**Who needs it and why**
- Universities and public research institutes want a full-size humanoid robot that walks on two legs, for research and teaching.
- They buy by tender and maintain the robot themselves, so spares must be few in kind.

**Size and mass**
- 1.63 m tall, standing upright.
- 43 kg with its battery.
- Passes a 700 mm doorway with its arms hanging.

**What it must do**
- Twenty driven axes in all.
- Stand on one leg with the knee at a right angle, continuously.
- Bend each knee to 120 degrees, and swing it a quarter turn in 0.25 s to recover from a stumble.
- Reach at least 550 mm from shoulder to fingertip.
- Carry 2 kg in each hand, also at full stretch.
- See depth ahead and sense its own tilt.

**What it must fit**
- Hands are exchanged for the labs' own. Each arm ends in a 20 mm pilot and four M4 screws on a 31.5 mm circle.
- 48 V on-board supply, charged in place.
- The labs hang it from a gantry by two ropes. Either rope alone must hold it.

**Safety and handling**
- One stop on the robot and one on the radio remote. Each cuts motor power, even with one fault in the circuit, while the computer stays on.
- A person may push the head or chest with 200 N without breaking anything.

**Environment and spares**
- Dry indoor rooms with flat floors.
- At most five kinds of joint drive, so that a lab can keep one of each.

**Making it**
- 100 robots a year.
- The maker is a robot builder with its own machine shop. It can't order hardened moulds or dies for single pieces, and has only a small fitting crew.

**Design reasoning**

**What one leg has to hold**

The one-legged stance sizes the legs. My first sum of the links comes to about 47 kg, so I load the joints with that and not with the 43 kg I'm asked for. With thigh and shin of 300 mm each and the knee at 90 degrees, the weight passes 212 mm from the knee: 47 × 9.81 × 0.212 = 98 N m, continuously. The standing hip also holds up the rest of the body sideways. With hips 260 mm apart, that is 20.4 kg of trunk and arms at 130 mm and the other leg's 13.3 kg at 260 mm, or 60 N m. The ankle's worst static case is all the weight on the toe's tip, 153 mm ahead: 461 N × 0.153 = 71 N m, for a moment.

Six axes a leg let me place a foot freely. That leaves four an arm: shoulder pitch and roll, arm yaw and elbow. Waist, neck and wrists are fixed.

**One drive in three sizes**

A quarter turn in 0.25 s is 6.3 rad/s on average. A 100:1 strain wave gear behind a 2,900 rpm motor gives 3 rad/s, which is too slow. I take wide frameless motors with two-stage planetary gears. The large drive gives 4.5 N m × 25 × 0.96 = 108 N m rated and 300 peak, at 12 rad/s. It serves hip pitch and knee. The medium one gives 64 and 180 N m for hip roll and yaw. The small one, for ankles and arms, gives 0.42 × 50 × 0.96 = 20 N m at 50:1, and its board limits the peak to 40 to spare the gears. At 36:1 it would turn at 11 rad/s instead of 8, but give only 14 N m, too little to hold a loaded arm out. The higher ratio leaves thin suns round the encoder's stem. With about 4.1 and 5.7 mm at the roots of their teeth and a 3 mm bore, the peak's 0.83 and 5.8 N m put about 90 and 170 MPa of torsion into them. Hardened steel bears that; the teeth themselves are still to be checked.

Each has a crossed roller bearing at its output, two encoders and its driver board behind the stator. In the large drive the first gear stage reaches into the motor, so it is only 92 mm long from flange to cap. Motors, gear sets and bearings are bought. Housings, flanges and caps are turned from 7075, which suits 2,000 drives a year without special tooling.

**Keeping the leg light below the hip**

A drive on the knee's own axis is simplest. Placed 125 mm below the hip instead of 300, the same mass has about a sixth of its inertia about the hip, (125/300)². So the drive sits high in the thigh, and a crank, a link and a 45 mm lever carry its torque down.

One link over 135 degrees has to run short of leverage somewhere. I put that at the straight knee, where standing needs least torque: the arm is 45 × cos 75° = 11.6 mm there, 45 at best and 22.5 fully bent. Peak torque on 11.6 mm would pull 26 kN, so the controller limits the link to 9.2 kN. That still gives 107 N m when straight, just short of the rated torque, and the full peak from 32 to 118 degrees. The link is 7075, 12 mm thick. Its 14 mm shank carries 9,200 / 168 = 55 MPa. The eyes have 8 mm beside each bore, which gives 48 MPa on the net section; I estimate about 260 at the bore's edge with the bearing pressed in, still to be tested.

At the ankle, one small drive gives 40 N m against the 71 needed, and a bigger one would hang at the end of the leg. Two small drives in the shin work both axes together through rods of 215 and 140 mm, and give 80 N m in pitch. The foot hangs on a steel cross with needle bearings.

At the hip, the roll drive sits behind the pelvis and the cradle's front end runs in a ball bearing. The yaw drive stands in the cradle, and the yoke below holds the pitch drive between two thigh plates. Both the roll and the pitch joint are therefore held at both ends. Two milled pelvis plates are bolted and dowelled to a closed box beam, because opposed legs twist it.

**Shoulders that pass a door**

With arms hanging slightly outward, the robot is 649 mm wide over the tabs on its hands' cuffs. A shoulder pitch drive outside the torso would move each arm out by about 64 mm, to 777 mm in all, which misses the doorway. So those drives go inside the torso frame. The frame is two 3 mm laser-cut 6061 plates, 80 mm apart, joined by milled floor, top, shoulder plates and zigzag braces.

At full stretch, 2 kg acts 530 mm from the shoulder: 10.4 N m. The arm's own 2.9 kg adds about 7. That is 17 N m against 20 rated and 40 peak. With the upper arm hanging and the forearm level, the load needs 6 N m, and the forearm's weight less than the whole arm's 7: under 14 of the 20 rated.

**Covers without moulds**

The three large torso shells are 2 mm ABS sheet, pressure-formed over one-sided tools with 2.5 degrees of draft, then routed. Formed sheet can't carry bosses, so sintered nylon straps are bonded inside. The other covers are sintered PA12, some with heat-set inserts, since they need wells and undercuts.

**Power, stops and moving leads**

The 48 V, 15 Ah battery gives 90 A continuously. I limit each leg to 30 A and each arm to 12 A; with the computer that makes 86 A. Two transistor switches in series feed the motors, each on its own loop through the stop button and the radio, so one failed switch doesn't defeat a stop. The computer has its own converter. A chopper sends landing energy to two resistors on the frame.

Supply and bus run together from drive to drive. The leg leads lie outside and are clipped on the joint axes where they can be. The arm leads need 170 degrees each way, so they are wound loosely round slim 21 mm stems at shoulder and elbow, like clock springs.

**Order of building**

Each drive is built and tested on the bench. Pelvis and hips come first, then each thigh on its inner plate with knee drive and shin; the outer plate closes it. Torso, neck and arms follow, and the arm leads go in before their covers close. The price is at the shoulder roll and arm yaw drives: the sleeve over both goes on before the elbow yoke is bonded to its stem, so replacing either drive means breaking the bond. Labs do their own repairs, and here that need is missed: this joint must be clamped instead of bonded. Its grip at peak torque has to be worked out, as one M5 screw won't do: it pulls about 9 kN, which on the 18 mm spigot holds 0.15 × 9 × 18 = 24 N m of the 40.

**Against the brief**

The model below doesn't have the clamped elbow joint yet. That joint, a stop for hip yaw, the head bracket, the motors' heat at standstill, the teeth of the small drive's suns, the ropes' give, the frame's proof load and the trial of the shorted windings hold up its release, and so do the buyers' answers on the mass and the loaded stance.

Height is met: 60 + 600 + 135 + 835 = 1,630 mm. Mass is missed: about 46.9 kg with wire, to be weighed, against 43. No single piece saves 3.9 kg, so I must ask the buyers whether 47 kg will do. Width is met at 649 mm, and the axes number twenty.

The one-legged stance isn't shown yet. It takes 98 of the 108 N m rated in the knee and 60 of 64 in hip roll, but a motor that stands still can heat one phase twice as much as when it turns; this has to be worked out and tested. With both hands loaded, hip roll needs 65 N m, more than its rating. I must ask the buyers whether the stance includes that load; if so, the medium motor must grow. Knee bend is met at 135 degrees. The quarter turn takes 0.13 s at full speed, which leaves 0.12 s for starting and braking; to be tested. Reach is met at 632 mm. The 2 kg at full stretch is met on rated torque, at 17 of 20 N m. The price is that ankles and arms are 28% slower than with a 36:1 gear. The heat at standstill and the teeth of the suns are to be tested.

A depth camera and an inertial unit cover sensing. Open vents and flat soles suit the dry rooms and flat floors. The wrist has the required pilot and circle, the supply is 48 V, and a socket in the back charges it in place. Each eye bolt is rated for 140 kg, and one rope alone puts 24 MPa into its ear; the frame still needs a proof load. The stop circuit meets the brief by its layout, and its switching is to be tested. Under 200 N at the visor's screws the head bracket sees about 150 MPa, below its yield of about 190. Near the crown, 120 mm above the bracket's foot instead of 81, that becomes about 220 if the skull takes no share, so the bracket must be thicker than its 4 mm; the shells are to be tested. There are four kinds of drive, since the knee's has its own board. Whether a small crew can build 2,000 drives a year, some 40 a week, is open until the first ones are timed.

There are no brakes, so the robot sinks when power is cut and has to be started on the hoist. It could fall on someone, so each driver board shorts its motor's windings when the supply drops, on charge that it has stored; how much this slows the sinking is to be tested. It doesn't stop a topple, so the instructions keep the gantry's ropes on while anyone is near. The catch must stay within one eye bolt's rating. In a straight pull that is 140 / 47 = 3 times the robot's weight, so an elastic rope has to stretch by at least twice the free fall. At a slant the bolt holds less, and the give that this takes is still to be worked out. The frame's proof load covers the catch, with 140 kg on one ear.

The other weak spots stay open. Ankle roll narrows to 10 degrees each way with the toes well down. One leg rolled inward alone meets the other at about 36 of its 45 degrees. The controller must keep within both limits. Hip yaw has no hard stop, so cradle and yoke must get one. The knee drive, held at both ends, may need a shim. The wound arm leads need a life test.

design.py (build123d, millimetres) builds the pieces and their assembly, and ends with product, the parts list, where each made piece names the folder of its shop programs. Its other words: bodies: what moves as one, the first standing still; joins: how the copies of a body hold; joints: a tree, each at 0 in the pose drawn; loops: pins that close a linkage; couples: gears, screws, belts and cables; order: each copy with the way it comes from, and how far; show: about six seconds of the product at work; yearly: how many are made in a year; spec: the ratings, loads, sizes and flows of such a product; drives: what moves each axis; tools: tool points with their payload; balances: it walks, flies, swims or balances; harnesses: wires and cables with their ends, holds and runs, cut to length; tolerances: datums, sizes and fits that matter, by piece. Part 1 of 5:

FILE: design.py
import math
from bisect import bisect
from collections import defaultdict
from dataclasses import dataclass
from functools import cache
from itertools import accumulate

from build123d import *


# ---------------------------------------------------------------- Skeleton
HIP_X = 130  # middle to each leg
HIP_DROP = 135  # roll axis to pitch axis
HIP_AHEAD = 22  # pitch axis ahead of the yaw axis
THIGH = 300
SHIN = 300
ANKLE_Z = 60
SHOULDER_X, SHOULDER_Z = 234, 521  # from the middle of the hip roll axes
SHOULDER_RISE = 15  # the pitch axis climbs outward
SHOULDER_NECK = 78  # pitch flange to roll axis
YAW_DROP = 120  # roll axis to yaw flange
UPPER_ARM = 215
ELBOW_AHEAD = 20  # elbow axis ahead of the yaw axis, so that the arm folds to 150 degrees
FOREARM = 225
HAND = 192

LEG_IN, LEAN, ARM_OUT, ELBOW_BEND = 1.5, 21, 5.5, 2
# Ranges from upright: inward or backward, then outward or forward; the knee bends, and the toes rise, with the second
RANGES = {"hip roll": (-45, 45), "hip yaw": (-60, 60), "hip pitch": (-35, 110), "knee": (0, 135), "ankle pitch": (-30, 70), "ankle roll": (-25, 25),
          "shoulder pitch": (-170, 170), "shoulder roll": (-15, 150), "arm yaw": (-170, 170), "elbow": (-15, 150)}

# ---------------------------------------------------------------- Skin
# Rows: height, from x, to x, front, back, fullness
WALL, LIMB_WALL, SEAM = 2, 1.8, 0.6


def centred(rows):
    return [(z, -half, half, front, back, n, 0) for z, half, front, back, n in rows]


TORSO_ROWS = centred([(103, 68, -62, 62, 2.6), (114, 93, -73, 74, 2.8), (134, 112, -82, 84, 3), (165, 121, -88, 91, 3.2), (260, 127, -98, 98, 3.2),
                      (356, 137, -104, 100, 3.2), (412, 150, -106, 100, 3.2), (440, 166, -104, 99, 3.3), (465, 180, -100, 96, 3.5),
                      (510, 171, -88, 87, 3.8), (553, 156, -64, 68, 3.4), (568, 133, -57, 62, 2.8), (583, 105, -52, 57, 2.4),
                      (601, 74, -46, 51, 2.2), (622, 50, -42, 45, 2), (641, 40, -40, 42, 2), (656, 38, -39, 40, 2)])
HEAD_ROWS = centred([(644, 46, -62, 48, 2.3), (662, 57, -78, 58, 2.5), (710, 67, -89, 75, 2.6), (765, 73, -90, 85, 2.6), (792, 70, -84, 80, 2.5),
                     (814, 56, -67, 65, 2.3), (828, 35, -43, 42, 2.1), (835, 8, -10, 10, 2)])
HOOD_ROWS = centred([(-34.5, 3, -29, 42, 8), (-32, 13, -31, 44, 8), (-26, 22.7, -33, 45, 8), (-15, 31.1, -34, 46, 8), (0, 34.5, -34, 46, 8), (18, 34, -34, 46, 7),
                     (36, 32, -32.5, 46, 4.5), (50, 29.8, -30.5, 40, 2.8), (62.5, 28, -28.5, 30, 2.1)])  # along the shoulder's neck, x upward
UPPER_ARM_ROWS = centred([(-169.4, 27, -27, 27, 2), (-152, 28.5, -29, 32, 2.3), (-134, 30, -33, 41, 3), (-122, 31, -37.5, 46, 3.7), (-108, 31.2, -40.6, 48, 4.3),
                          (-60, 31.2, -41.5, 48.5, 4.3), (-25, 31.2, -42, 48.5, 5), (5, 31.2, -42, 48.5, 6), (31, 31.2, -39, 47.5, 7)])
FOREARM_ROWS = centred([(-225, 22.5, -23, 23, 2.1), (-190, 25, -25, 26, 2.2), (-130, 30, -28, 31, 2.4), (-78, 34, -29, 34, 2.8), (-34, 35, -28, 31, 3.2)])
PALM_ROWS = [(-124, 1, 22, -39, 39, 4, 0), (-116, -5, 26, -43, 43, 4, 0), (-95, -10, 28, -44, 43, 3.4, 0), (-65, -21, 29, -42, 40, 2.8, 0), (-40, -22, 28, -34, 32, 2.5, 0),
             (-16, -20, 25, -25, 25, 2.2, 0), (0, -22, 22, -22, 22, 2, 0)]
FINGERS = [(-31.5, 184, 17), (-10.5, HAND, 21), (10.5, 188, 28), (31.5, 173, 26)]  # place across the palm, reach from the wrist, curl of the tip
FINGER = [(0, 8.5, 0), (0.25, 10, 0.03), (0.5, 10.1, 0.2), (0.72, 9.7, 0.5), (0.88, 9.2, 0.78), (0.96, 7.4, 0.93), (1, 3.5, 1)]  # share of the length, radius, share of the curl
FINGER_ROOT, FINGER_DEPTH = (12, -105), 1.25  # a padded finger is so much deeper than wide
THUMB = [(-1, -15, -36, 12), (-7, -30, -58, 14), (-13, -42, -80, 12), (-17, -47, -98, 10.8), (-18, -49, -109, 9), (-18, -49, -114, 4)]
CUFF_ROWS = [(-42, -20, 26, -32, 30, 2.5, 0), (-37, -23.5, 30, -35, 33, 2.5, 0), (-17, -22.5, 28.5, -28.5, 28.5, 2.2, 0), (-12, -19, 23, -23, 23, 2.2, 0)]
CUFF_TAB = [(22, -19, 0), (49, -18, 4), (39, -38, 6), (22, -36, 0)]
THIGH_COVER_ROWS = [(-246, -17, 62, -57, -20, 9, -40), (-222, -17, 62, -63, -20, 9, -40), (-196, -18, 62, -66, -20, 9, -40),
                    (-162, -35, 62, -68, -20, 9, -40), (-110, -36, 62, -69, -20, 9, -40), (-41, -36, 62, -67, -20, 9, -40)]
SHIN_COVER_ROWS = [(-252, -17, 22, -18, 18, 4, 0), (-225, -19, 28, -26, 26, 4, 0), (-190, -26, 35, -37, 37, 4, 0), (-150, -29, 38, -42, 42, 4, 0),
                   (-85, -30, 39, -43, 43, 4, 0), (-46, -30, 40, -42, 42, 4.5, 0), (-22, -17, 33, -41, 41, 4.5, 0), (0, -15, 31, -40, 40, 4.5, 0),
                   (34, -15, 31, -37, 37, 4.5, 0)]
SHIN_TONGUE = (8, 10, 22.5)  # its round top: x, height, radius
# The shoe's outlines from the foot plate up: height, then y and radius of the toe, and x, y and radius of the heel's corners
SHOE_LEVELS = [(-36, -105, 47.5, 20, 55, 21.5), (-24, -96, 45, 19.5, 54, 21), (-12, -80, 42, 19, 52, 20), (-2, -54, 39, 18, 49, 19)]
SHOE_MOUTH = (-52, 67, 35.5, 24)  # open round the ankle: front, back, half width, corner radius
# Front outlines of the panels, left half: x, height, corner radius
NECKLINE = [(52, 533, 45), (108, 584, 0), (108, 700, 0)]
NAPE_LINE = [(60, 570, 60), (108, 584, 0), (108, 700, 0)]
SHIELD_EDGE = [(92, 195, 48), (122, 356, 300), (138, 420, 50), (200, 470, 0), (200, 690, 0)]
CREASE, CREASE_END, CREASE_FLANK = (422, 3), (464, 1.5), 30  # height and rise of the chest's ridge, in the middle and at the armpits
ARMHOLE, ARMHOLE_Z = 52, 504
FACE_EDGE = [(48, 630, 0), (58, 740, 200), (66, 800, 100), (66, 850, 0)]
PELVIS_TOP, PELVIS_ARCH, PELVIS_LOBE = 100, 42, 45

# ---------------------------------------------------------------- Standard parts
PITCH = {2: 0.4, 2.5: 0.45, 3: 0.5, 4: 0.7, 5: 0.8, 6: 1, 8: 1.25}
CORE = {2: 1.6, 2.5: 2.05, 3: 2.5, 4: 3.3, 5: 4.2, 6: 5, 8: 6.8}
CLEAR = {2: 2.2, 2.5: 2.9, 3: 3.4, 4: 4.5, 5: 5.5, 6: 6.6, 8: 9}
CAP_HEAD = {2: 3.8, 2.5: 4.5, 3: 5.5, 4: 7, 5: 8.5, 6: 10, 8: 13}  # ISO 4762
COUNTERBORE = {3: 6.5, 4: 8, 5: 9.5, 6: 11}
KEY = {2: 1.5, 2.5: 2, 3: 2.5, 4: 3, 5: 4, 6: 5, 8: 6}
BALL_BEARINGS = {"688": (8, 16, 5), "6800": (10, 19, 5), "6805": (25, 37, 7)}
LEAD_IN = 0.5  # chamfer on every seat, pilot and pin
SLIP = 0.05  # play of a pilot in its bore
TIGHT = 0.04  # interference of a pressed pin or needle cup
WARM_GRIP = 0.08  # of rings pressed into a drive's housing: more than it grows away from steel over 50 K
RACE_GRIP, STUB_PLAY = 0.015, 0.02  # a ball bearing's seats: N7 in the housing, f6 on an idler's stub
FLOAT = 0.5  # an idler slides so far on its stub: the crossed roller bearing opposite locates the joint


# ---------------------------------------------------------------- Drives
@dataclass(frozen=True)
class Drive:
    """One size of joint drive. Its axis is z, the output face lies on z = 0, the sockets open towards +y."""
    name: str
    motor: float  # stator diameter
    stack: float
    winding: float  # overhang of each end winding
    rim: float  # bare rim of the stack
    air_gap: float  # stator bore
    rotor: float  # rotor bore
    slots: int
    torque: tuple  # of the motor: rated, peak
    rpm: int
    amps: float  # phase current at rated torque
    ratio: int
    ring: tuple  # output stage: ring gear diameter, width
    first_ring: float
    cross: tuple  # crossed roller bearing: bore, outside, width, rollers' circle
    bearing: str  # rotor bearings
    nose: float
    barrel: float
    cap: float
    proud: float  # the output face stands this far before the mounting face
    retainer: float
    seal: tuple
    flange: float
    pilot: float
    output_bolts: tuple  # thread, count, circle
    mount_bolts: tuple
    cap_bolts: tuple
    pins: tuple  # carrier pins: diameter, count, circle
    spigot: float  # centres the flange on the carrier
    tie_bolt: int  # draws flange and carrier onto the output bearing: one in each pin, or one in the small size's spigot
    idler: str  # bearing that the cap's stub takes
    notch: tuple  # opening for the plugs: width, distances of the sockets' mouths and of its back from the axis
    grams: tuple  # stator, rotor, ring gear, planet train, sun, outer ring, inner ring

    z_bearing = property(lambda s: -s.proud - s.retainer)
    z_carrier = property(lambda s: s.z_bearing - s.cross[2])
    cheek = property(lambda s: 2.5 if s.motor > 60 else 1.5)
    z_ring = property(lambda s: s.z_carrier - s.cheek)
    z_shield = property(lambda s: s.z_ring - s.ring[1] - 1)
    z_stack = property(lambda s: s.z_shield - s.winding - (3 if s.first_ring < s.rotor else 6))
    z_rotor_end = property(lambda s: s.z_stack - s.stack - (2 if s.motor > 60 else 1))
    z_races = property(lambda s: s.z_shield - s.ring[1] + 1)
    z_board = property(lambda s: s.z_stack - s.stack - s.winding - 0.5)
    z_rim = property(lambda s: s.z_board - BOARD - 2.6)
    z_back = property(lambda s: s.z_board - 10)
    z_ceiling = property(lambda s: s.z_board - BOARD - HEAT_BAR[1] if s.motor > 60 else s.z_back + 2)  # of the cap, over the transistors
    z_neck = property(lambda s: s.z_bearing - 1 - 3.25 * s.mount_bolts[0])  # the housing's waist runs from neck to heel
    z_heel = property(lambda s: (COLLAR_Z if s is LARGE else s.z_rim) + 8)
    z_magnet = property(lambda s: s.z_board + 2)  # 1.1 above the output's encoder chip
    z_disc = property(lambda s: s.z_board + 1.4)  # 0.5 above the rotor's
    z_hub = property(lambda s: s.z_disc + CODE_DISC[2])
    z_boss = property(lambda s: s.z_races - 2 * BALL_BEARINGS[s.bearing][2] - 2)  # the hub's round seat runs from here to the hexagon
    z_hexagon = property(lambda s: s.z_boss - (4 if s.motor > 60 else 2))
    hexagon = property(lambda s: s.shaft - 1.5)
    bridge_y = property(lambda s: 28 - s.motor / 2 if s.motor > 60 else -14)  # the row of transistors
    play = property(lambda s: 0.2 if s.nose > 100 else SLIP)  # the largest seats are milled, not bored
    board = property(lambda s: s.motor + 1.2)
    shield = property(lambda s: math.ceil(s.motor - 2 * s.rim + 1.1))
    shaft = property(lambda s: BALL_BEARINGS[s.bearing][0])
    dowel = property(lambda s: s.output_bolts[0] - 1)
    rated = property(lambda s: math.floor(s.torque[0] * s.ratio * EFFICIENCY))
    peak = property(lambda s: SMALL_PEAK if s is SMALL else math.floor(s.torque[1] * s.ratio * EFFICIENCY / 5) * 5)


EFFICIENCY = 0.96  # two spur planetary stages
BOARD = 1.6
SMALL_AMPS = 4.7  # what a small drive takes from a 42 V supply at its rated torque and full speed
SMALL_PEAK = 40  # its board allows no more, to spare the gears: the motor could give 57
LEG_AMPS, ARM_AMPS, BATTERY_AMPS = 30, 12, 90  # without end
LARGE = Drive("Large", motor=100, stack=28, winding=6, rim=2.5, air_gap=75, rotor=62, slots=24, torque=(4.5, 12.5), rpm=2900, amps=33, ratio=25,
              ring=(90, 12.5), first_ring=53, cross=(60, 90, 13, 74.2), bearing="6800", nose=108, barrel=108, cap=110, proud=5, retainer=4,
              seal=(80, 85), flange=80, pilot=50, output_bolts=(6, 8, 70), mount_bolts=(4, 8, 99), cap_bolts=(2.5, 4, 105.5), pins=(10, 6, 32),
              spigot=16, tie_bolt=6, idler="6805", notch=(52, 41, 21), grams=(730, 298, 190, 330, 13, 173, 127))
MEDIUM = Drive("Medium", motor=85, stack=26, winding=5.5, rim=2.2, air_gap=63, rotor=51, slots=18, torque=(2.7, 7.6), rpm=3100, amps=22, ratio=25,
               ring=(78, 11), first_ring=42, cross=(50, 80, 13, 64.3), bearing="6800", nose=98, barrel=95, cap=95, proud=8.5, retainer=4,
               seal=(66, 72), flange=66, pilot=40, output_bolts=(5, 8, 55), mount_bolts=(4, 8, 89), cap_bolts=(2.5, 4, 90.5), pins=(8, 6, 24),
               spigot=12, tie_bolt=5, idler="6800", notch=(52, 33, 13), grams=(499, 212, 125, 225, 11, 157, 113))
SMALL = Drive("Small", motor=50, stack=14, winding=4, rim=1.6, air_gap=35, rotor=26, slots=18, torque=(0.42, 1.2), rpm=3800, amps=4.4, ratio=50,
              ring=(45, 7.5), first_ring=33, cross=(25, 41, 8, 32.7), bearing="688", nose=58, barrel=58, cap=58, proud=6.5, retainer=3,
              seal=(27, 35), flange=40, pilot=20, output_bolts=(4, 6, 32), mount_bolts=(3, 6, 50), cap_bolts=(2, 3, 54.5), pins=(5, 3, 17),
              spigot=8, tie_bolt=5, idler="6800", notch=(39, 17, 7), grams=(113, 46, 36, 48, 6, 29, 21))
COLLAR, COLLAR_Z, COLLAR_T, COLLAR_BOLTS = 126, -75, 5, (4, 8, 118)  # the large housing's rear flange
PILOT_H, HOUSING_WALL, HUB_WEB = 2, 1.5, 4
SEAL_W = 2.5
NIP = 0.2  # retainer and flange stand off by this, so that their screws clamp rings that are up to 0.12 under width
NOSE_DOWEL = (4, 14, 6)  # diameter, length, depth in the housing
STATOR_KEY = (2, 4, 0.8, 4.5)  # a dowel in the housing's wall clocks the stator: diameter, length, reach into the keyway, place from the stack's back
SEAT_CONE = (0.2, 1)  # leads the stator into its seat
CORD, CORD_GAP = 1.5, 1.15  # a silicone cord under the cap holds the board on its ledge
HEAT_BAR, GAP_PAD = (13, 3.5), (68, 11, 1.5)  # the cap's bar over the transistors: width, height above the board
CLIP_BOSS = 2  # on the large cap's stub
TIE_PLATE, TIE_BAR = 2, 8  # the hip's leads are tied to brackets before they part for their plugs
ROLL_TIE, YAW_TIE = (-9, 73), (36, 60)  # the ties' places on the hip's roll and yaw drives
# Board sockets, width, depth and height: AMASS XT60PW-M, JST SM02B-GHS-TB, Molex Micro-Fit+ with one row of four
SOCKET_BODIES = {"XT60": (15.5, 18.2, 8.3), "GH": (6, 6, 4.3), "Micro-Fit": (15.7, 9.9, 4.4)}
SOCKET_X, SUPPLY_X, BUS_X, LATCH_ROOM = 10.3, 9, 21.2, 8
SOCKET_FIXING = 4.6  # from a Micro-Fit's mouth to its pegs or solder tabs
SOLDER_TAB = (6.7, 10.1, 1.65)  # from, to, width: the small boards' sockets are surface-mount, and leave the face at the code disc bare
LEG_SOCKETS = [("XT60", -SUPPLY_X), ("XT60", SUPPLY_X), ("GH", -BUS_X), ("GH", BUS_X)]
DRIVE_SOCKETS = {"Large": LEG_SOCKETS, "Medium": LEG_SOCKETS, "Knee": [("Micro-Fit", -SUPPLY_X), ("XT60", SUPPLY_X), ("GH", BUS_X)],
                 "Small": [("Micro-Fit", -SOCKET_X), ("Micro-Fit", SOCKET_X)]}  # J1, J2, ...
ARM_SOCKET_X, LEG_SOCKET_X, BATTERY_SOCKET_X, BRAKE_SOCKET_Y = 49, 49, 11.5, -17  # on the power board
STEM, OUTPUT_MAGNET = 2.5, (4, 2)
CODE_DISC, CODE_RADIUS = (14, 30, 2), 11.24  # bore, outside, thickness; middle between its two tracks, as the iC-MU asks for 32 pole pairs
LOBES, LOBE_D, LOBE_RISE = 6, 12, 1.3  # they key the ring gear to the housing
LOBE_BACK, LOBE_CHAMFER = 1.5, 0.8  # they end so far behind the ring's leading face
RING_LEAD = 4.5  # the ring slides and turns freely this far: its lobes are 3 into their pockets before it grips
SHIELD_LAND = 2.5  # only this last stretch of its bore grips the end shield
PIN_PLAY = 0.03  # the carrier's pins are f7 in H7
JOURNAL_LEAD = 2  # sets the slack stretch that starts the flange square in its bearing
HEXAGON_PLAY = 0.15  # across the flats: room for the retaining compound

# ---------------------------------------------------------------- Foot and ankle: from the ankle's centre
SOLE_T, FOOT_TOP, FOOT_FLOOR = 6, -36, 2.2
FOOT_OUTLINE = [(0, -105, 48), (20, 55, 22), (-20, 55, 22)]
SHOE_SCREWS = [(-26, -110), (26, -110), (-33, 44), (33, 44)]
CLEVIS_W, LUG = 24, (21, 31)
CLEVIS_SCREWS = [(x, y) for x in (-6, 6) for y in (-25, 42)]
CROSS = (32, 40, 18)
ANKLE_NEEDLE, LINK_NEEDLE = (12, 16, 10), (14, 20, 12)  # HK1210, HN1412
PULLER = (6, 8)  # thread in each ankle pin's head, to draw it
LINK_JOURNAL, END_WASHER = 12.7, (19, 2.7)
LINK_EYE, LINK_SHANK, LINK_BLEND = 18, 14, (30, 31)  # the knee link: radius of the eyes, width of the shank, radius and length of the blends
LINK_COLLAR, LINK_FILLET = (24, 3.5), 1.2  # the link pin's collar: diameter, depth of its seat in the lever
LINK_WASHER = (8.4, 23, 4)  # DIN 6340, under the screw that draws the collar onto its seat
ANKLE_LEVER = (41, 18)  # rod shaft behind and above the ankle
ANKLE_CRANK = math.hypot(*ANKLE_LEVER)
ROD_X, ROD_D, ROD_SHAFT_D = 44, 7, 12
BALL_BOSS = 2  # sets the upper ball off its crank, so that the leaning rod end passes the hub
BALL_D, BALL_W, EYE_D, EYE_W, ROD_END_L, ROD_ENGAGED = 14, 14, 20, 5.5, 30, 10  # the eye tilts 30 degrees each way
# ---------------------------------------------------------------- Shin: from the knee
LONG_ROD, SHORT_ROD = 215, 140  # each as long as its drive is far from the ankle
ANKLE_FLANGE_X, SHIN_CORE, SHIN_RING = 32, 12, 32.5
FORK = (17, 27)
SHIN_COVER_SCREWS = [(-32, -21.5), (-232, -11)]  # height, spot face
KNEE_LEVER, KNEE_LEVER_RISE, KNEE_PIN, KNEE_EYE, LEVER_EYE = 45, 75, 20, 16.5, 14
# ---------------------------------------------------------------- Thigh: from the hip pitch axis
KNEE_DRIVE_Z, KNEE_FLANGE_X, CRANK_T = -125, 21, 9
CRANK_FILLET = (2.1, 1.7)  # at the crank pin's root, sunk into the web to clear the link: radius, depth
OUTER_PLATE, INNER_PLATE, KNEE_CHEEKS = (46, 53), (-54, -46), (-19, 43)
KNEE_NEEDLES, KNEE_WASHER = {"outer": (KNEE_PIN, 26, 12), "inner": (KNEE_PIN, 26, 10)}, (20.2, 30, 0.9)  # HK2012 and HK2010
KNEE_HUB = (KNEE_CHEEKS[0] + 1, OUTER_PLATE[1] - KNEE_NEEDLES["outer"][2] - 1)
MOUNT_RADIUS, MOUNT_LAND, MOUNT_WALL = 60.5, 11, 3  # the knee mount's wall stands behind the crank's sweep
MOUNT_SCREWS, MOUNT_DOWELS = (10, 32, 90, 148, 170), (21, 159)  # degrees
JOGGLE = (-191, -219)  # the inner plate steps in between these heights
WEB = (3.5, 13.5, -250, -222)
WEB_BEVEL = (6, 30)  # on its lower front edge, clear of the link's eye when the knee is straight: width, degrees
WEB_SCREWS = [(8.5, -229), (8.5, -243)]
POST = (-32, -62)
COVER_SCREWS, COVER_INNER_SCREW = [(-59, -58), (-58.5, -196)], (-58, -84)
# ---------------------------------------------------------------- Hip and pelvis: from the roll axes
YAW_FLANGE_Z, ROLL_FLANGE_Y, YOKE_TOP, YOKE_EAR, YOKE_GRIP = -50, 60, 58.5, 3.9, 16.5
YAW_LUG = (43, 10, 77, 81)  # marks the yaw's zero: reach, width, bottom, top
CRADLE_WALL, CRADLE_FRONT, CRADLE_FOOT = 50, -59, 34  # the front wall spreads to this half width beside the driver's holes
PELVIS_FRONT, PELVIS_REAR, PELVIS_FACE = (-67.5, -59.5), (61, 71), -71
PELVIS_POCKET, PELVIS_WEB = (-58, 58, 56, 86, 8), 2.5  # the plates' pockets keep a floor, which takes the shear
BEAM = (82, 46, 96)  # half width, bottom, top
BEAM_TUBE = (68.5, 2.5, 9)  # a closed box between the four posts, as the legs twist it: half width, wall, roof
BEAM_POST, BEAM_X = 18, 74
BEAM_SCREWS = [(x, z) for x in (-BEAM_X, BEAM_X) for z in (57, 85)]
BEAM_DOWELS, BEAM_DOWEL = [(-BEAM_X, 71), (BEAM_X, 71)], (8, 20, 12)  # diameter, length, depth in the beam
DOWEL_SLOT = 1  # each plate takes one dowel in a reamed hole, the other in a slot that is so much longer
PELVIS_COVER_X, ARCH_SCREWS = 89, [(x, sum(PELVIS_FRONT) / 2) for x in (-24, 24)]  # the cover's screws on top and under the arch
WAIST_PILOT, WAIST_BOLTS, WAIST_TOP_BOLTS = 80, (6, 8, 100), (5, 8, 64)
# ---------------------------------------------------------------- Torso and head
FRAME_Y, FRAME_T, FRAME_X = 40, 3, 85
FLOOR, ROOF = (128, 136), (538, 548)
FLOOR_SCREWS, ROOF_SCREWS = (-72, -48, 48, 72), (-98, -74, -20, 20, 74, 98)
BRACE_X, BRACE_T, BRACE_NODES = 83, 8, range(152, 401, 62)  # the nodes lie on the front and the back plate in turn
HOIST_X, HOIST_Y, HOIST_Z, HOIST_EAR = 48, 80, 552, 24  # the eye bolts stand upright on ears that are wider than their collars
SHIELD_BOSSES, BELLY_BOSSES, BACK_WELLS = [(94, 290), (112, 396)], [(93, 160), (107, 215)], [(76, 170), (79, 308), (84, 522)]
STRAP, STRAP_T, BOND = 13, 3, 0.2  # a sintered strap carries each shell's bosses, and is bonded into it
WELL_HOLE = 4  # wide for its M3, as the long back strap shrinks unevenly
BATTERY, BATTERY_SCREWS = (156, 76, 160), [(x, z) for x in (-68, 68) for z in (156, 276)]
COMPUTER, COMPUTER_Z, COMPUTER_SCREWS = (116, 34, 112), 305, [(x, z) for x in (-66, 66) for z in (320, 400)]
FINS, FIN, FIN_PITCH, FIN_Z = 21, (1.5, 20), 5, (326, 412)  # the computer's heat sink reaches back through the front plate: thickness, height
DUCT, DUCT_WALL, DUCT_BACK, DUCT_LID = (72, 32), 1.2, 2, 395  # half width and half height before the fans; the fins are covered up to the lid's edge
VENT, VENT_PITCH, INLET = (52, 6.5), 9.5, (31, 184)
RESISTOR, RESISTOR_AT = (40, 80, 8), (96, 456)  # brake resistors: the front plate is their heat sink
RESISTOR_FOOT, RESISTOR_SCREWS = (7, 2), [(x, y) for x in (-15, 15) for y in (-36.5, 36.5)]
IMU, IMU_Z, IMU_SCREWS = (40, 20, 36), 146, [(-25, 164), (25, 164)]
POWER_BOARD, POWER_Z = (140, 100), 250
POWER_POSTS = [(x, z) for x in (-64, 64) for z in (-44, 44)] + [(-28, 44), (0, -44)]
FAN, FAN_T, FAN_PITCH, FAN_X, FAN_Z = 60, 15, 50, 40, 400
PANEL_Z, PANEL_POSTS, PANEL_STAND, BUTTON_X = 468, [(-50, 452), (50, 452), (-50, 484), (50, 484)], 40, 21
CHARGE_X, CHARGE_D, STOP_TABS = 43, 12, 3.4
MODULE, MODULE_X = (44, 50, 20), 58  # bus bridge and radio, under the top plate
NECK_D, NECK_TOP, NECK_BOLTS, HEAD_BOLTS = 34, 692, (4, 4, 46), (3, 4, 24.5)
NECK_SCREWS, SKULL_SCREWS = (612, 632), (668, 680)
BRACKET_Y, BRACKET_T, BRACKET_TOP, CAMERA, CAMERA_Z = -38, 4, 785, (90, 25, 25), 735
WINDOW = (88, 32)  # clear of each lens's 87 x 58 degrees
CROWN_SCREWS, CROWN_FLOOR = [(-22, 760), (22, 760)], 2.4
FACE_SCREWS, CAMERA_SCREWS = [(-22, 775), (22, 775)], [(-22.5, CAMERA_Z), (22.5, CAMERA_Z)]
# Sockets of the bought units: plug, mouth, the way out; and each plug's width, height and depth
PORTS = {"Battery": {"left": ("XT90", (BATTERY_SOCKET_X, 6, FLOOR[1] + BATTERY[2]), (0, 0, 1)), "right": ("XT90", (-BATTERY_SOCKET_X, 6, FLOOR[1] + BATTERY[2]), (0, 0, 1)),
                     "switch": ("JST XH 2", (30, 6, FLOOR[1] + BATTERY[2]), (0, 0, 1)), "charge": ("JST VH 3", (50, 6, FLOOR[1] + BATTERY[2]), (0, 0, 1))},
         "Computer": {"supply": ("JST VH 2", (-40, -FRAME_Y - FRAME_T, 315), (0, 1, 0)), "bridge": ("USB-A", (28, -56, COMPUTER_Z + COMPUTER[2]), (0, 0, 1)),
                      "camera": ("USB-A", (0, -56, COMPUTER_Z + COMPUTER[2]), (0, 0, 1)), "inertial": ("USB-A", (0, -56, COMPUTER_Z), (0, 0, -1))},
         "Inertial unit": {"usb": ("USB-C", (0, -53, IMU_Z + IMU[2]), (0, 0, 1))},
         "Bus bridge": {"buses": ("JST PH 10", (0, 12, -MODULE[2]), (0, 0, -1)), "usb": ("USB-C", (0, -12, -MODULE[2]), (0, 0, -1))},
         "Radio stop": {"loop": ("JST PH 7", (0, 10, -MODULE[2]), (0, 0, -1))},
         "Depth camera": {"usb": ("USB-C", (0, BRACKET_Y - BRACKET_T, CAMERA_Z), (0, 1, 0))}}
PLUGS = {"XT90": (21.3, 10.3, 10), "JST XH 2": (7.6, 6, 5), "JST VH 2": (8.2, 8.8, 7), "JST VH 3": (12.2, 8.8, 7),
         "JST PH 7": (16.2, 4.9, 5), "JST PH 10": (22.2, 4.9, 5), "USB-A": (12.5, 5.1, 12), "USB-C": (8.4, 2.6, 6.5)}
# ---------------------------------------------------------------- Arm
YOKE_RING, YOKE_FLAT, YOKE_SPAN = 32, 33, (-32, 22)
YOKE_FLANGE_Y, ELBOW_SHIFT = -33, 3
# A slim stem joins each yoke to the drive before it, and the lead is wound round the stem
ARM_STEM, STEM_FLANGE, STEM_SPIGOT, CROSS_SCREW = 21, 6, 18, 5
SOCKET_FLOOR, SOCKET_TOP, SOCKET_SCREW = 29.5, 45, (38, 14.5)  # from the yoke's axis; the cross screw's height, and its seat from the stem's axis
SHOULDER_BOSS, ELBOW_COLLAR, LEAD_NOTCH = 32, 49, 13
CHEEK_T, CHEEK_HALF, CHEEK_FOOT, CHEEK_SCREWS = 4, 22, -107, [(x, z) for x in (-13, 13) for z in (-95, -107)]
ARM_HEAD, SHOULDER_ROOM = 29.5, 36  # radii of the upper arm's two ears, and of the gap between them in which the hood turns
ARM_CLIPS, ARM_SHELL_SCREWS = (-38, -84), (-97, -108)  # heights on the rear cheek
FOREARM_FOOT, SPAR_D, WRIST_BOLTS = (-76, -61), 20, (4, 4, 31.5)  # wrist face: pilot and circle of ISO 9409-1, but M4 for its M5
FOREARM_T, FOREARM_SCREWS = 6, (-110, -209)
SCOOP_ANGLE, SCOOP = 40, 28  # the forearm is cut away for the upper arm
CLIP_REACH, CLIP_T = 11, 1.2
LEG_LEAD, SMALL_LEAD = 10, 6  # sizes of their clips; the small one is for ankles and arms


# ---------------------------------------------------------------- Lofting
def section(x, y0, y1, z0, z1, n, mid, slope):
    """The outline across X at x: y0 to y1 wide at height mid, z0 to z1 high. n: 2 an ellipse, 3 full, 6 nearly square; (above, below) if they differ. Both halves lean in from mid by slope, the draft."""
    y, half, edges = (y0 + y1) / 2, (y1 - y0) / 2, []
    for high, power in zip((z1 - mid, z0 - mid), n if isinstance(n, tuple) else (n, n)):
        if abs(high) < 1e-6:
            edges.append(Edge.make_line((x, y1, mid), (x, y0, mid)))
            continue
        lean = min(slope * abs(high), 0.6 * half)
        turns = [k * math.pi / 400 for k in range(401)]
        rise = [abs(math.sin(t)) ** (2 / power) if 0 < k < 400 else 0 for k, t in enumerate(turns)]
        fine = [Vector(x, y + (half - lean * r) * math.copysign(abs(math.cos(t)) ** (2 / power), math.cos(t)), mid + high * r) for t, r in zip(turns, rise)]
        run = [0, *accumulate((b - a).length for a, b in zip(fine, fine[1:]))]
        spots = [(bisect(run, s := run[-1] * k / 12) - 1, s) for k in range(1, 12)]
        points = [fine[0], *(fine[i] + (fine[i + 1] - fine[i]) * ((s - run[i]) / (run[i + 1] - run[i])) for i, s in spots), fine[-1]]
        ways = [Vector(0, -lean, way * high).normalized() * (run[-1] / 12) for way in (1, -1)]
        edges.append(Edge.make_spline(points, ways, parameters=list(range(13)), scale=False))
    return Wire(edges)


def even(rows):
    """Rows at even steps, on curves that pass through the given ones and never overshoot them: a loft through uneven sections bulges."""
    flat = [(*r[:5], *(r[5] if isinstance(r[5], tuple) else (r[5], r[5])), r[6]) for r in rows]
    steps = [math.hypot(b[0] - a[0], max(abs(v - u) for u, v in zip(a[1:5], b[1:5]))) for a, b in zip(flat, flat[1:])]
    rates = [[(v - u) / h for u, v in zip(a, b)] for a, b, h in zip(flat, flat[1:], steps)]
    slopes = [rates[0], *([2 * p * q / (p + q) if p * q > 0 else 0 for p, q in zip(a, b)] for a, b in zip(rates, rates[1:])), rates[-1]]
    out, count = [], min(max(round(sum(steps) / 15), 20), 40)
    for i in range(count):
        s, k = i * sum(steps) / (count - 1), 0
        while k < len(steps) - 1 and s > steps[k]:
            s, k = s - steps[k], k + 1
        t, h = s / steps[k], steps[k]
        r = [(1 + 2 * t) * (1 - t) ** 2 * a + t * (1 - t) ** 2 * h * p + t * t * (3 - 2 * t) * b + t * t * (t - 1) * h * q for a, b, p, q in zip(flat[k], flat[k + 1], slopes[k], slopes[k + 1])]
        out.append((*r[:5], (r[5], r[6]), r[7]))
    return out


UPRIGHT = Plane((0, 0, 0), x_dir=(0, 0, 1), z_dir=(0, 1, 0))


def skin(rows, wall=0.0, ends=(-1, 1), at=UPRIGHT, draft=0.0):
    """A smooth solid through rows. With wall: the room inside it, whose two ends are shifted by ends (outward to leave them open)."""
    if wall:
        near = [(rows[max(k - 1, 0)], rows[min(k + 1, len(rows) - 1)]) for k in range(len(rows))]
        inset = [[wall * min(math.hypot(1, (b[i] - a[i]) / (b[0] - a[0])), 2.6) * (1 if i % 2 else -1) for i in range(1, 5)] for a, b in near]
        rows = [[r[0], *(v if v == r[6] else v + d for v, d in zip(r[1:5], by)), *r[5:]] for r, by in zip(rows, inset)]
        rows[0][0] += ends[0]
        rows[-1][0] += ends[1]
    return Solid.make_loft([at * section(*r, math.tan(math.radians(draft))) for r in even(rows)])


# ---------------------------------------------------------------- Features that many pieces share
@dataclass(frozen=True)
class HoleNote:
    """One line of a piece's hole table."""
    kind: str
    at: tuple
    out: tuple
    d: float
    depth: float
    through: bool


HOLE_TABLE, TURNED_SECTIONS = [], []  # what the shop drawings list
DOWNWARD = (Align.CENTER, Align.CENTER, Align.MAX)
UPWARD = (Align.CENTER, Align.CENTER, Align.MIN)


def sin(degrees):
    return math.sin(math.radians(degrees))


def cos(degrees):
    return math.cos(math.radians(degrees))


def polar(radius, degrees, centre=(0, 0)):
    return centre[0] + radius * cos(degrees), centre[1] + radius * sin(degrees)


def circle_of(bolts, centre=(0, 0)):
    """The holes of a bolt circle, which straddle +y."""
    _, count, circle = bolts
    return [polar(circle / 2, 90 + (k + 0.5) * 360 / count, centre) for k in range(count)]


def on(axis, level, points):
    """Points of a face square to an axis, from their other two coordinates."""
    return [{"x": (level, a, b), "y": (a, level, b), "z": (a, b, level)}[axis] for a, b in points]


def facing(points, out):
    return [Plane(p, z_dir=out).location for p in points]


X, Y, Z = Vector(1, 0, 0), Vector(0, 1, 0), Vector(0, 0, 1)


def holes(kind, points, out, d, depth, through=False):
    """Holes from a face that looks along out. kind: drill, flat (counterbore), plunge (with an end mill), sink (countersink for thread d), tap, ream, locate (reamed, with a lead-in) or bore."""
    if not points:
        return
    HOLE_TABLE.extend(HoleNote(kind, tuple(p), tuple(out), d, depth, through) for p in points)
    profile = [(d / 2, 0), (d / 2, -depth)]
    if kind == "tap" and not through:
        profile += [(CORE[d] / 2, -depth), (CORE[d] / 2, -depth - 2 * PITCH[d])]
    elif kind == "sink":
        profile = [(1.12 * d + 0.03, 0), (CLEAR[d] / 2, CLEAR[d] / 2 - 1.12 * d - 0.03), (CLEAR[d] / 2, -depth)]
    elif kind in ("locate", "bore"):
        profile = [(d / 2 + LEAD_IN, 0), (d / 2, -LEAD_IN), (d / 2, -depth)]
    cutter = Solid.revolve(half_section([(0, 0), *profile, (0, profile[-1][1])]), 360, Axis.Z)
    with Locations(*facing(points, out)):
        add(cutter, mode=Mode.SUBTRACT)


def half_section(profile):
    """The face in XZ through (radius, z) corners; a third number chamfers that corner."""
    points = []
    for before, corner, after in zip(profile[-1:] + profile, profile, profile[1:] + profile[:1]):
        here = Vector(corner[0], 0, corner[1])
        ways = [(Vector(p[0], 0, p[1]) - here).normalized() for p in (before, after)]
        points += [here + way * corner[2] for way in ways] if len(corner) > 2 else [here]
    return Face(Wire.make_polygon(points))


def turned(*profile):
    TURNED_SECTIONS.append(half_section(list(profile)))
    revolve(TURNED_SECTIONS[-1], Axis.Z)


def make_ring(bore, outside, width, edge=0.0):
    with BuildPart() as ring:
        edges = (edge,) if edge else ()
        turned((bore / 2, 0), (outside / 2, 0, *edges), (outside / 2, width, *edges), (bore / 2, width))
    return ring.part


def outline(corners):
    """A sketch through (x, y, corner radius)."""
    with BuildSketch(mode=Mode.PRIVATE) as sketch:
        area = sum(a[0] * b[1] - b[0] * a[1] for a, b in zip(corners, corners[1:] + corners[:1]))
        Polygon(*[c[:2] for c in corners][::1 if area > 0 else -1], align=None)
        for x, y, radius in corners:
            if radius:
                fillet(sketch.vertices().sort_by_distance((x, y, 0))[0], radius)
    return sketch.sketch


def blended(sketch, radius, *corners):
    """A sketch with the cutter's radius in the corners nearest these points."""
    face = sketch.faces()[0]
    return face.fillet_2d(radius, [face.vertices().sort_by_distance((*corner, 0))[0] for corner in corners])


def both_sides(half):
    return half + [(-x, y, r) for x, y, r in half[::-1] if x]


def lobed(circles):
    """A sketch whose straight sides run anticlockwise from circle to circle (x, y, radius); a negative radius is a hollow."""
    touch = []
    for (ax, ay, ar), (bx, by, br) in zip(circles, circles[1:] + circles[:1]):
        normal = math.degrees(math.atan2(by - ay, bx - ax) - math.acos((ar - br) / math.hypot(bx - ax, by - ay)))
        touch.append((normal, polar(ar, normal, (ax, ay)), polar(br, normal, (bx, by))))
    edges = []
    for (x, y, r), (came, _, start), (goes, end, onward) in zip(circles, touch[-1:] + touch, touch):
        turn = (goes - came) % 360 if r > 0 else -((came - goes) % 360)
        edges += [Edge.make_three_point_arc(start, polar(r, came + turn / 2, (x, y)), end), Edge.make_line(end, onward)]
    return Face(Wire(edges))


def disc(d, centre=(0, 0)):
    return Face(Wire.make_circle(d / 2, Plane((*centre, 0))))


def oblong(a0, a1, b0, b1, radius=0.0):
    return outline([(a0, b0, radius), (a1, b0, radius), (a1, b1, radius), (a0, b1, radius)])


def prism(sketch, axis, start, end, mode=Mode.ADD):
    """Extrudes a sketch along an axis; the sketch's coordinates are the other two, in their order."""
    plane, way = {"x": (Plane.YZ.offset(start), X), "y": (Plane.XZ.offset(-start), Y), "z": (Plane.XY.offset(start), Z)}[axis]
    return extrude(plane * sketch, amount=end - start, dir=way, mode=mode)


def cut(sketch, axis, start, end):
    prism(sketch, axis, start, end, Mode.SUBTRACT)


def frame(origin, z, y):
    """A place whose own z and y point as given."""
    return Plane(origin, x_dir=Vector(y).cross(Vector(z)), z_dir=z).location


def travelled(at, v):
    return (at * Pos(*v)).position


def spots(at, level, points):
    """Points of a drive's face, in the coordinates of the piece that it is fitted to."""
    return [tuple(travelled(at, p)) for p in on("z", level, points)]


def axis_of(at):
    return travelled(at, Z) - at.position


def handed(part, side):
    return part if side > 0 else mirror(part, Plane.YZ)


# ---------------------------------------------------------------- Bought standard parts
def make_screw(standard, d, length):
    with BuildPart() as screw:
        head = {"ISO4762": [(d / 2, 0), (CAP_HEAD[d] / 2, 0), (CAP_HEAD[d] / 2, d, 0.1 * d)],
                "ISO7380": [(d / 2, 0), (0.95 * d, 0), (0.95 * d, 0.12 * d), (0.75 * d, 0.38 * d), (0.42 * d, 0.55 * d)],
                "ISO10642": [(d / 2, -0.62 * d), (1.12 * d, 0)]}[standard]
        top = head[-1][1]
        turned((0, -length), (d / 2, -length), *head, (0, top))
        with BuildSketch(Plane.XY.offset(top)):
            RegularPolygon(KEY[d] * (0.5 if standard == "ISO4762" else 0.4), 6, major_radius=False)
        extrude(amount=-0.42 * d, mode=Mode.SUBTRACT)
    return screw.part


def make_dowel(d, length):
    return make_ring(0, d, length, 0.3)


def make_inner_race(number):
    bore, outside, width = BALL_BEARINGS[number]
    return make_ring(bore, bore + 0.32 * (outside - bore), width)


def make_outer_race(number):
    bore, outside, width = BALL_BEARINGS[number]
    return make_ring(bore + 0.32 * (outside - bore) + 0.1, outside, width, 0.3)


# ---------------------------------------------------------------- Pieces of a drive
def retainer_screws(s):
    return [(0, s.mount_bolts[2] / 2), (0, -s.mount_bolts[2] / 2)]


def output_dowel(s):
    return [(0, s.output_bolts[2] / 2)]


def nose_dowels(s):
    """They take a drive's reaction torque into its mounting plate."""
    return [polar(s.mount_bolts[2] / 2, angle) for angle in ((30, 150, 210, 330) if s is SMALL else (0, 180))]


def stator_key(s):
    """The key's place, from its inner end outward."""
    return frame((0, s.motor / 2 - STATOR_KEY[2], s.z_stack - s.stack + STATOR_KEY[3]), Y, Z)


def tie_bolts(s):
    return [(0, 0)] if s is SMALL else circle_of(s.pins)


def tie_thread(s):
    """Mouth and bottom of the carrier's tapped holes."""
    return (s.z_bearing - 1.5, s.z_carrier - 1) if s is SMALL else (s.z_carrier + s.pins[0], s.z_carrier - 2)


def phase_leads(s):
    return [polar(s.motor / 2 - s.rim - 2.4, 270 + k * 20) for k in (-1, 0, 1)]


def ring_lobes(s):
    return circle_of((0, LOBES, s.ring[0] + 2 * LOBE_RISE - LOBE_D))

def make_housing(s):
    front, seat = s.z_bearing - 1, s.cross[1] / 2  # the bearing stands 1 proud, and centres the retainer
    nose, barrel, gear = (s.nose - s.play) / 2, (s.barrel - s.play) / 2, (s.ring[0] - WARM_GRIP) / 2
    waist, stator, slack = s.motor / 2 + HOUSING_WALL, (s.motor + SLIP) / 2, (s.ring[0] + SLIP) / 2
    outside = [(nose, s.z_neck), (waist, s.z_neck - 1.5 * (nose - waist)), (waist, s.z_heel + 1.5 * (barrel - waist)), (barrel, s.z_heel)]
    if s is LARGE:
        outside += [(barrel, COLLAR_Z), (COLLAR / 2, COLLAR_Z, 0.5), (COLLAR / 2, COLLAR_Z - COLLAR_T, 0.5), (s.cap / 2, COLLAR_Z - COLLAR_T), (s.cap / 2, s.z_rim)]
    else:
        outside += [(barrel, s.z_rim)]
    with BuildPart() as housing:
        turned((seat, front, 0.3), (nose, front, 0.3), *outside,
               (s.board / 2 + SLIP, s.z_rim), (s.board / 2 + SLIP, s.z_board),  # ledge for the board
               (stator + SEAT_CONE[0], s.z_board), (stator, s.z_board + SEAT_CONE[1]), (stator, s.z_stack),  # stator seat, with room for the adhesive
               (s.shield / 2 + 0.1, s.z_stack, 0.2), (s.shield / 2 + 0.1, s.z_shield - SHIELD_LAND - 0.5), (s.shield / 2, s.z_shield - SHIELD_LAND), (s.shield / 2, s.z_shield),
               (slack, s.z_shield, LEAD_IN), (slack, s.z_shield + RING_LEAD), (gear, s.z_shield + RING_LEAD + 0.3), (gear, s.z_ring),
               (s.ring[0] / 2 - 4, s.z_ring), (s.ring[0] / 2 - 4, s.z_carrier), (seat, s.z_carrier))
        holes("tap", on("z", front, circle_of(s.mount_bolts)), Z, s.mount_bolts[0], 2.5 * s.mount_bolts[0])
        holes("tap", on("z", front, retainer_screws(s)), Z, 3, 7.5)
        holes("ream", on("z", front, nose_dowels(s)), Z, NOSE_DOWEL[0], NOSE_DOWEL[2] + 1)
        holes("plunge", on("z", s.z_shield, ring_lobes(s)), -Z, LOBE_D, s.z_ring - s.z_shield - LOBE_BACK + 0.3)
        key_z = stator_key(s).position.Z
        wall = barrel if key_z < s.z_heel else waist
        holes("ream", [(0, wall, key_z)], Y, STATOR_KEY[0], wall - stator + 0.1, True)
        holes("tap", on("z", s.z_rim, circle_of(s.cap_bolts)), -Z, s.cap_bolts[0], 6)
        cut(oblong(-s.notch[0] / 2, s.notch[0] / 2, 0, s.cap), "z", s.z_rim, s.z_board - 0.6)
        if s is LARGE:
            holes("drill", on("z", COLLAR_Z - COLLAR_T, circle_of(COLLAR_BOLTS)), -Z, CLEAR[4], COLLAR_T, True)
    return housing.part


def make_retainer(s):
    top, seat, rim = -s.proud, s.cross[1] / 2 + 0.02, (s.nose - s.play) / 2
    with BuildPart() as retainer:
        turned((s.seal[1] / 2, top, 0.3), (rim, top, 0.3), (rim, s.z_bearing - 1 + NIP), (seat, s.z_bearing - 1 + NIP, 0.3), (seat, s.z_bearing), (s.seal[1] / 2, s.z_bearing))
        holes("drill", on("z", top, circle_of(s.mount_bolts)), Z, CLEAR[s.mount_bolts[0]], s.retainer + 1, True)
        holes("sink", on("z", top, retainer_screws(s)), Z, 3, s.retainer + 1, True)
        holes("drill", on("z", top, nose_dowels(s)), Z, NOSE_DOWEL[0] + SLIP, s.retainer + 1, True)
    return retainer.part


def make_output_flange(s):
    recess, floor, journal, end = s.pilot / 2 - 3, s.z_bearing + 2, s.cross[0] / 2 + 0.005, s.z_carrier + NIP
    under = -s.proud + 0.5 if s is SMALL else s.z_bearing + 0.5
    collar = s.seal[0] / 2 if s is SMALL else s.cross[3] / 2 - 1.5  # bears on the inner ring only
    middle = CLEAR[s.tie_bolt] / 2 if s is SMALL else 0
    slack, grips = (s.cross[0] - 0.03) / 2, s.z_bearing - s.pins[0] + JOURNAL_LEAD
    with BuildPart() as flange:
        turned((recess, PILOT_H), (s.pilot / 2 - SLIP / 2, PILOT_H, LEAD_IN), (s.pilot / 2 - SLIP / 2, 0), (s.flange / 2, 0, 0.3), (s.flange / 2, under, 0.3),
               (collar, under), (collar, s.z_bearing), (journal, s.z_bearing), (journal, grips + 0.3), (slack, grips), (slack, end, LEAD_IN),
               (s.spigot / 2, end, LEAD_IN), (s.spigot / 2, floor - 3), (middle, floor - 3), (middle, floor), (recess, floor))
        thickness = -under if s is SMALL else -s.z_bearing
        holes("tap", on("z", 0, circle_of(s.output_bolts)), Z, s.output_bolts[0], thickness, True)
        holes("ream", on("z", 0, output_dowel(s)), Z, s.dowel, thickness, True)
        holes("locate", on("z", end, circle_of(s.pins)), -Z, s.pins[0], s.pins[0] + 0.5)
        if s is not SMALL:
            holes("drill", on("z", floor, tie_bolts(s)), Z, CLEAR[s.tie_bolt], floor - end - s.pins[0], True)
            between_pins = [polar((s.cross[0] - s.pins[0]) / 2 - 2, 30 + 60 * k) for k in range(6)]  # lightening holes
            holes("flat", on("z", end, between_pins), -Z, s.pins[0], s.cross[2] - 1)
    return flange.part


def make_end_shield(s):
    _, race, width = BALL_BEARINGS[s.bearing]
    rim, cup, seat, end = (s.shield + WARM_GRIP) / 2, (s.first_ring + SLIP) / 2, (race - RACE_GRIP) / 2, s.z_races - 2 * width
    with BuildPart() as shield:
        turned((cup, s.z_shield, LEAD_IN), (rim, s.z_shield, 0.3), (rim, s.z_shield - 2), (cup + 1.5, s.z_shield - 2), (cup + 1.5, s.z_races - 1),
               (race / 2 + 2, s.z_races - 1), (race / 2 + 2, end - 1.5, 0.3), (race / 2 - 1.25, end - 1.5), (race / 2 - 1.25, end), (seat, end),
               (seat, s.z_races, 0.3), (cup, s.z_races))
    return shield.part


def make_rotor_hub(s):
    """Pressed onto the sun's journal, which centres it, and bonded on its hexagon, which drives it. The spigot at the back centres the code disc."""
    seat, front, bore, flat, spigot = (s.rotor - 0.04) / 2, s.z_stack + 2, s.shaft / 2 - 0.015, s.hexagon / 2 + 0.015, (CODE_DISC[0] - SLIP) / 2
    with BuildPart() as hub:
        turned((seat - 2, front), (seat, front, LEAD_IN), (seat, s.z_hub, LEAD_IN), (spigot, s.z_hub), (spigot, s.z_hub - 1, 0.3), (flat, s.z_hub - 1),
               (flat, s.z_hexagon), (bore, s.z_hexagon), (bore, s.z_boss, 0.3), (seat - 2, s.z_boss))
        with BuildSketch(Plane.XY.offset(s.z_hexagon)):
            RegularPolygon((s.hexagon + HEXAGON_PLAY) / 2, 6, major_radius=False)
        extrude(amount=s.z_disc - s.z_hexagon, mode=Mode.SUBTRACT)
        if s is not SMALL:  # a pocket round the boss, and holes that leave six spokes
            cut(disc(2 * seat - 4.4) - disc(s.shaft + 8), "z", s.z_hub + HUB_WEB, s.z_boss)
            holes("drill", on("z", s.z_hub + HUB_WEB, circle_of((0, 6, (s.rotor + 16) / 2))), Z, 14 if s is LARGE else 10, HUB_WEB, True)
    return hub.part


def stub_end(s):
    return s.z_back - FLOAT - BALL_BEARINGS[s.idler][2]


def cap_pockets(s):
    """The room on both sides of the heat bar."""
    with BuildSketch(mode=Mode.PRIVATE) as pockets:
        Circle(s.board / 2 - 1.4)
        with Locations((0, s.bridge_y)):
            Rectangle(s.board, HEAT_BAR[0], mode=Mode.SUBTRACT)
        fillet(pockets.edges().filter_by(GeomType.LINE).vertices(), 6.5)
    return pockets.sketch


def make_cap(s):
    stub, spigot, top, roof = (BALL_BEARINGS[s.idler][0] - STUB_PLAY) / 2, s.board / 2 + 0.02, s.z_board - BOARD - CORD_GAP, s.z_back + 2
    tip = [(6, stub_end(s)), (6, stub_end(s) - CLIP_BOSS), (0, stub_end(s) - CLIP_BOSS)] if s is LARGE else [(0, stub_end(s))]
    with BuildPart() as cap:
        turned((0, s.z_ceiling), (spigot - 1.2, s.z_ceiling), (spigot - 1.2, top), (spigot, top, 0.3), (spigot, s.z_rim), (s.cap / 2, s.z_rim), (s.cap / 2, s.z_back, 0.5),
               (stub, s.z_back), (stub, stub_end(s), LEAD_IN), *tip)
        m = s.cap_bolts[0]
        holes("flat", on("z", s.z_back, circle_of(s.cap_bolts)), -Z, 2 * m + (m < 2.5) * 0.2, 3)
        holes("drill", on("z", s.z_back + 3, circle_of(s.cap_bolts)), -Z, CLEAR[m], s.z_rim - s.z_back - 3, True)
        if s is not SMALL:
            cut(cap_pockets(s), "z", roof, s.z_ceiling)
            holes("tap", [(0, 0, tip[-1][1])], -Z, 3, 6 if s is LARGE else 4.5)  # for a cable clip
        cut(oblong(-s.notch[0] / 2, s.notch[0] / 2, s.notch[2], s.cap, 3.5), "z", s.z_back, top)
    return cap.part


def make_bezel(s, name):
    """Shuts the cap's notch round the sockets, covers the winding before the board's flat, and keys the board. It lies as the board does."""
    (width, mouth, back), top = s.notch, s.z_board - s.z_back
    with BuildPart() as bezel:
        prism(oblong(0.1 - width / 2, width / 2 - 0.1, back + 0.1, s.cap, 3.5) & disc(s.cap - 0.2), "z", 0.7, top)
        cut(oblong(-width, width, 0, mouth + 0.1), "z", 0, BOARD + 0.1)
        for kind, x in DRIVE_SOCKETS[name]:
            w, depth, height = (v + 0.2 for v in SOCKET_BODIES[kind])
            cut(oblong(x - w / 2, x + w / 2, mouth - depth, s.cap), "z", BOARD - 0.05, BOARD + height)
            cut(oblong(x - w / 2, x + w / 2, mouth - min(depth, LATCH_ROOM), s.cap), "z", BOARD, top)  # open above the latch
        if s is SMALL:
            cut(oblong(-width, width, 0, mouth + 0.1), "z", BOARD, BOARD + 0.8)  # over the solder tabs
    return bezel.part


def cap_bracket_screws(joint):
    """Two of a medium cap's screws hold its bracket."""
    return [(x, y) for x, y in circle_of(MEDIUM.cap_bolts) if (y if "roll" in joint else x) > 0]


def make_roll_bracket():
    """A bow round the plugs. The lead from the waist is tied beside the window in its tongue."""
    (x, y), (aside, reach) = max(cap_bracket_screws("roll")), ROLL_TIE
    out, inside = TIE_BAR / 2 - aside, -TIE_BAR / 2 - aside
    half = [(out + 6, reach - 15, 4), (x - 5, y + 16, 6), (x - 5, y - 6, 3), (x + 5, y - 6, 3), (x + 5, y + 19, 8), (out + 10, reach - 7, 6), (out, reach - 7, 3), (out, reach + 10, 4)]
    with BuildPart() as bracket:
        prism(outline(both_sides(half)) - oblong(-inside, inside, reach - 5, reach + 5, 2), "z", MEDIUM.z_back - TIE_PLATE, MEDIUM.z_back)
        holes("drill", on("z", MEDIUM.z_back, cap_bracket_screws("roll")), Z, CLEAR[MEDIUM.cap_bolts[0]], TIE_PLATE, True)
    return bracket.part


def make_yaw_bracket():
    """A strip across the cap; the drive's axis is x. The lead from the roll drive is tied along the far side of its window."""
    screws, (tie, bar) = [(y, x) for x, y in cap_bracket_screws("yaw")], YAW_TIE
    (y, z), end = max(screws), bar + TIE_BAR / 2
    with BuildPart() as bracket:
        prism(outline([(-y - 4, z - 4, 3), (end, z - 4, 3), (end, tie + 8, 3), (y + 8, tie + 8, 3), (y + 4, z + 4, 3), (-y - 4, z + 4, 3)]), "x", -TIE_PLATE / 2, TIE_PLATE / 2)
        cut(oblong(end - TIE_BAR - 6, end - TIE_BAR, tie - 4, tie + 4, 2), "x", -TIE_PLATE, TIE_PLATE)
        holes("drill", on("x", TIE_PLATE / 2, screws), X, CLEAR[MEDIUM.cap_bolts[0]], TIE_PLATE, True)
    return bracket.part


def make_cord(s):
    """It lies round the board's rim, from one side of the sockets to the other."""
    radius, ends = (s.board - CORD) / 2, s.notch[1] - SOCKET_FIXING * (s is SMALL)
    gap = math.ceil(math.degrees(math.acos(ends / radius))) + 2
    with BuildPart() as cord:
        with BuildSketch(Plane.XZ.rotated((0, 0, 90 + gap))):
            with Locations((radius, BOARD + CORD_GAP / 2)):
                Circle(CORD / 2)
        revolve(axis=Axis.Z, revolution_arc=360 - 2 * gap)
    return cord.part


def make_gap_pad():
    with BuildPart() as pad:  # drawn free: the transistors press 0.3 into it
        Box(*GAP_PAD, align=UPWARD)
    return pad.part


def peg_holes(places, mouth):
    """For the pegs of through-hole Molex Micro-Fit+ sockets."""
    holes("drill", on("z", BOARD, [(x + peg, mouth - SOCKET_FIXING) for x in places for peg in (-2.35, 2.35)]), Z, 3, BOARD, True)


def make_driver_board(s, name):
    with BuildPart() as board:
        Cylinder(s.board / 2, BOARD, align=UPWARD)
        cut(oblong(-s.board, s.board, s.notch[1], s.board), "z", 0, BOARD)
        holes("drill", on("z", BOARD, phase_leads(s)), Z, phase_wire(s) + 0.3, BOARD, True)
        peg_holes([x for kind, x in DRIVE_SOCKETS[name] if kind == "Micro-Fit" and s is not SMALL], s.notch[1])
    return board.part


def phase_wire(s):
    return 1.2 if s is SMALL else 2.6


def make_stator(s):
    outer, inner, back = s.motor / 2 - s.rim, s.air_gap / 2 + 1.3, s.z_stack - s.stack
    with BuildPart() as stator:
        turned((s.air_gap / 2, s.z_stack), (inner, s.z_stack), (inner, s.z_stack + s.winding, 1), (outer, s.z_stack + s.winding, 1), (outer, s.z_stack),
               (s.motor / 2, s.z_stack, 0.3), (s.motor / 2, back), (outer, back), (outer, back - s.winding, 1), (inner, back - s.winding, 1), (inner, back), (s.air_gap / 2, back))
        flank = (STATOR_KEY[0] + SLIP) / 2  # the keyway lies opposite the middle phase pin, and its mouth is flared
        cut(outline(both_sides([(flank, back, 0), (flank, s.z_stack - 1.5, 0), (flank + 1, s.z_stack, 0)])), "y", s.motor / 2 - STATOR_KEY[2] - 0.2, s.motor)
        with Locations(*on("z", back - s.winding, phase_leads(s))):
            Cylinder(phase_wire(s) / 2, 3, align=DOWNWARD)
    return stator.part


def make_magnet_rotor(s):
    return make_ring(s.rotor, s.air_gap - 1.2, s.z_stack + 2 - s.z_rotor_end)
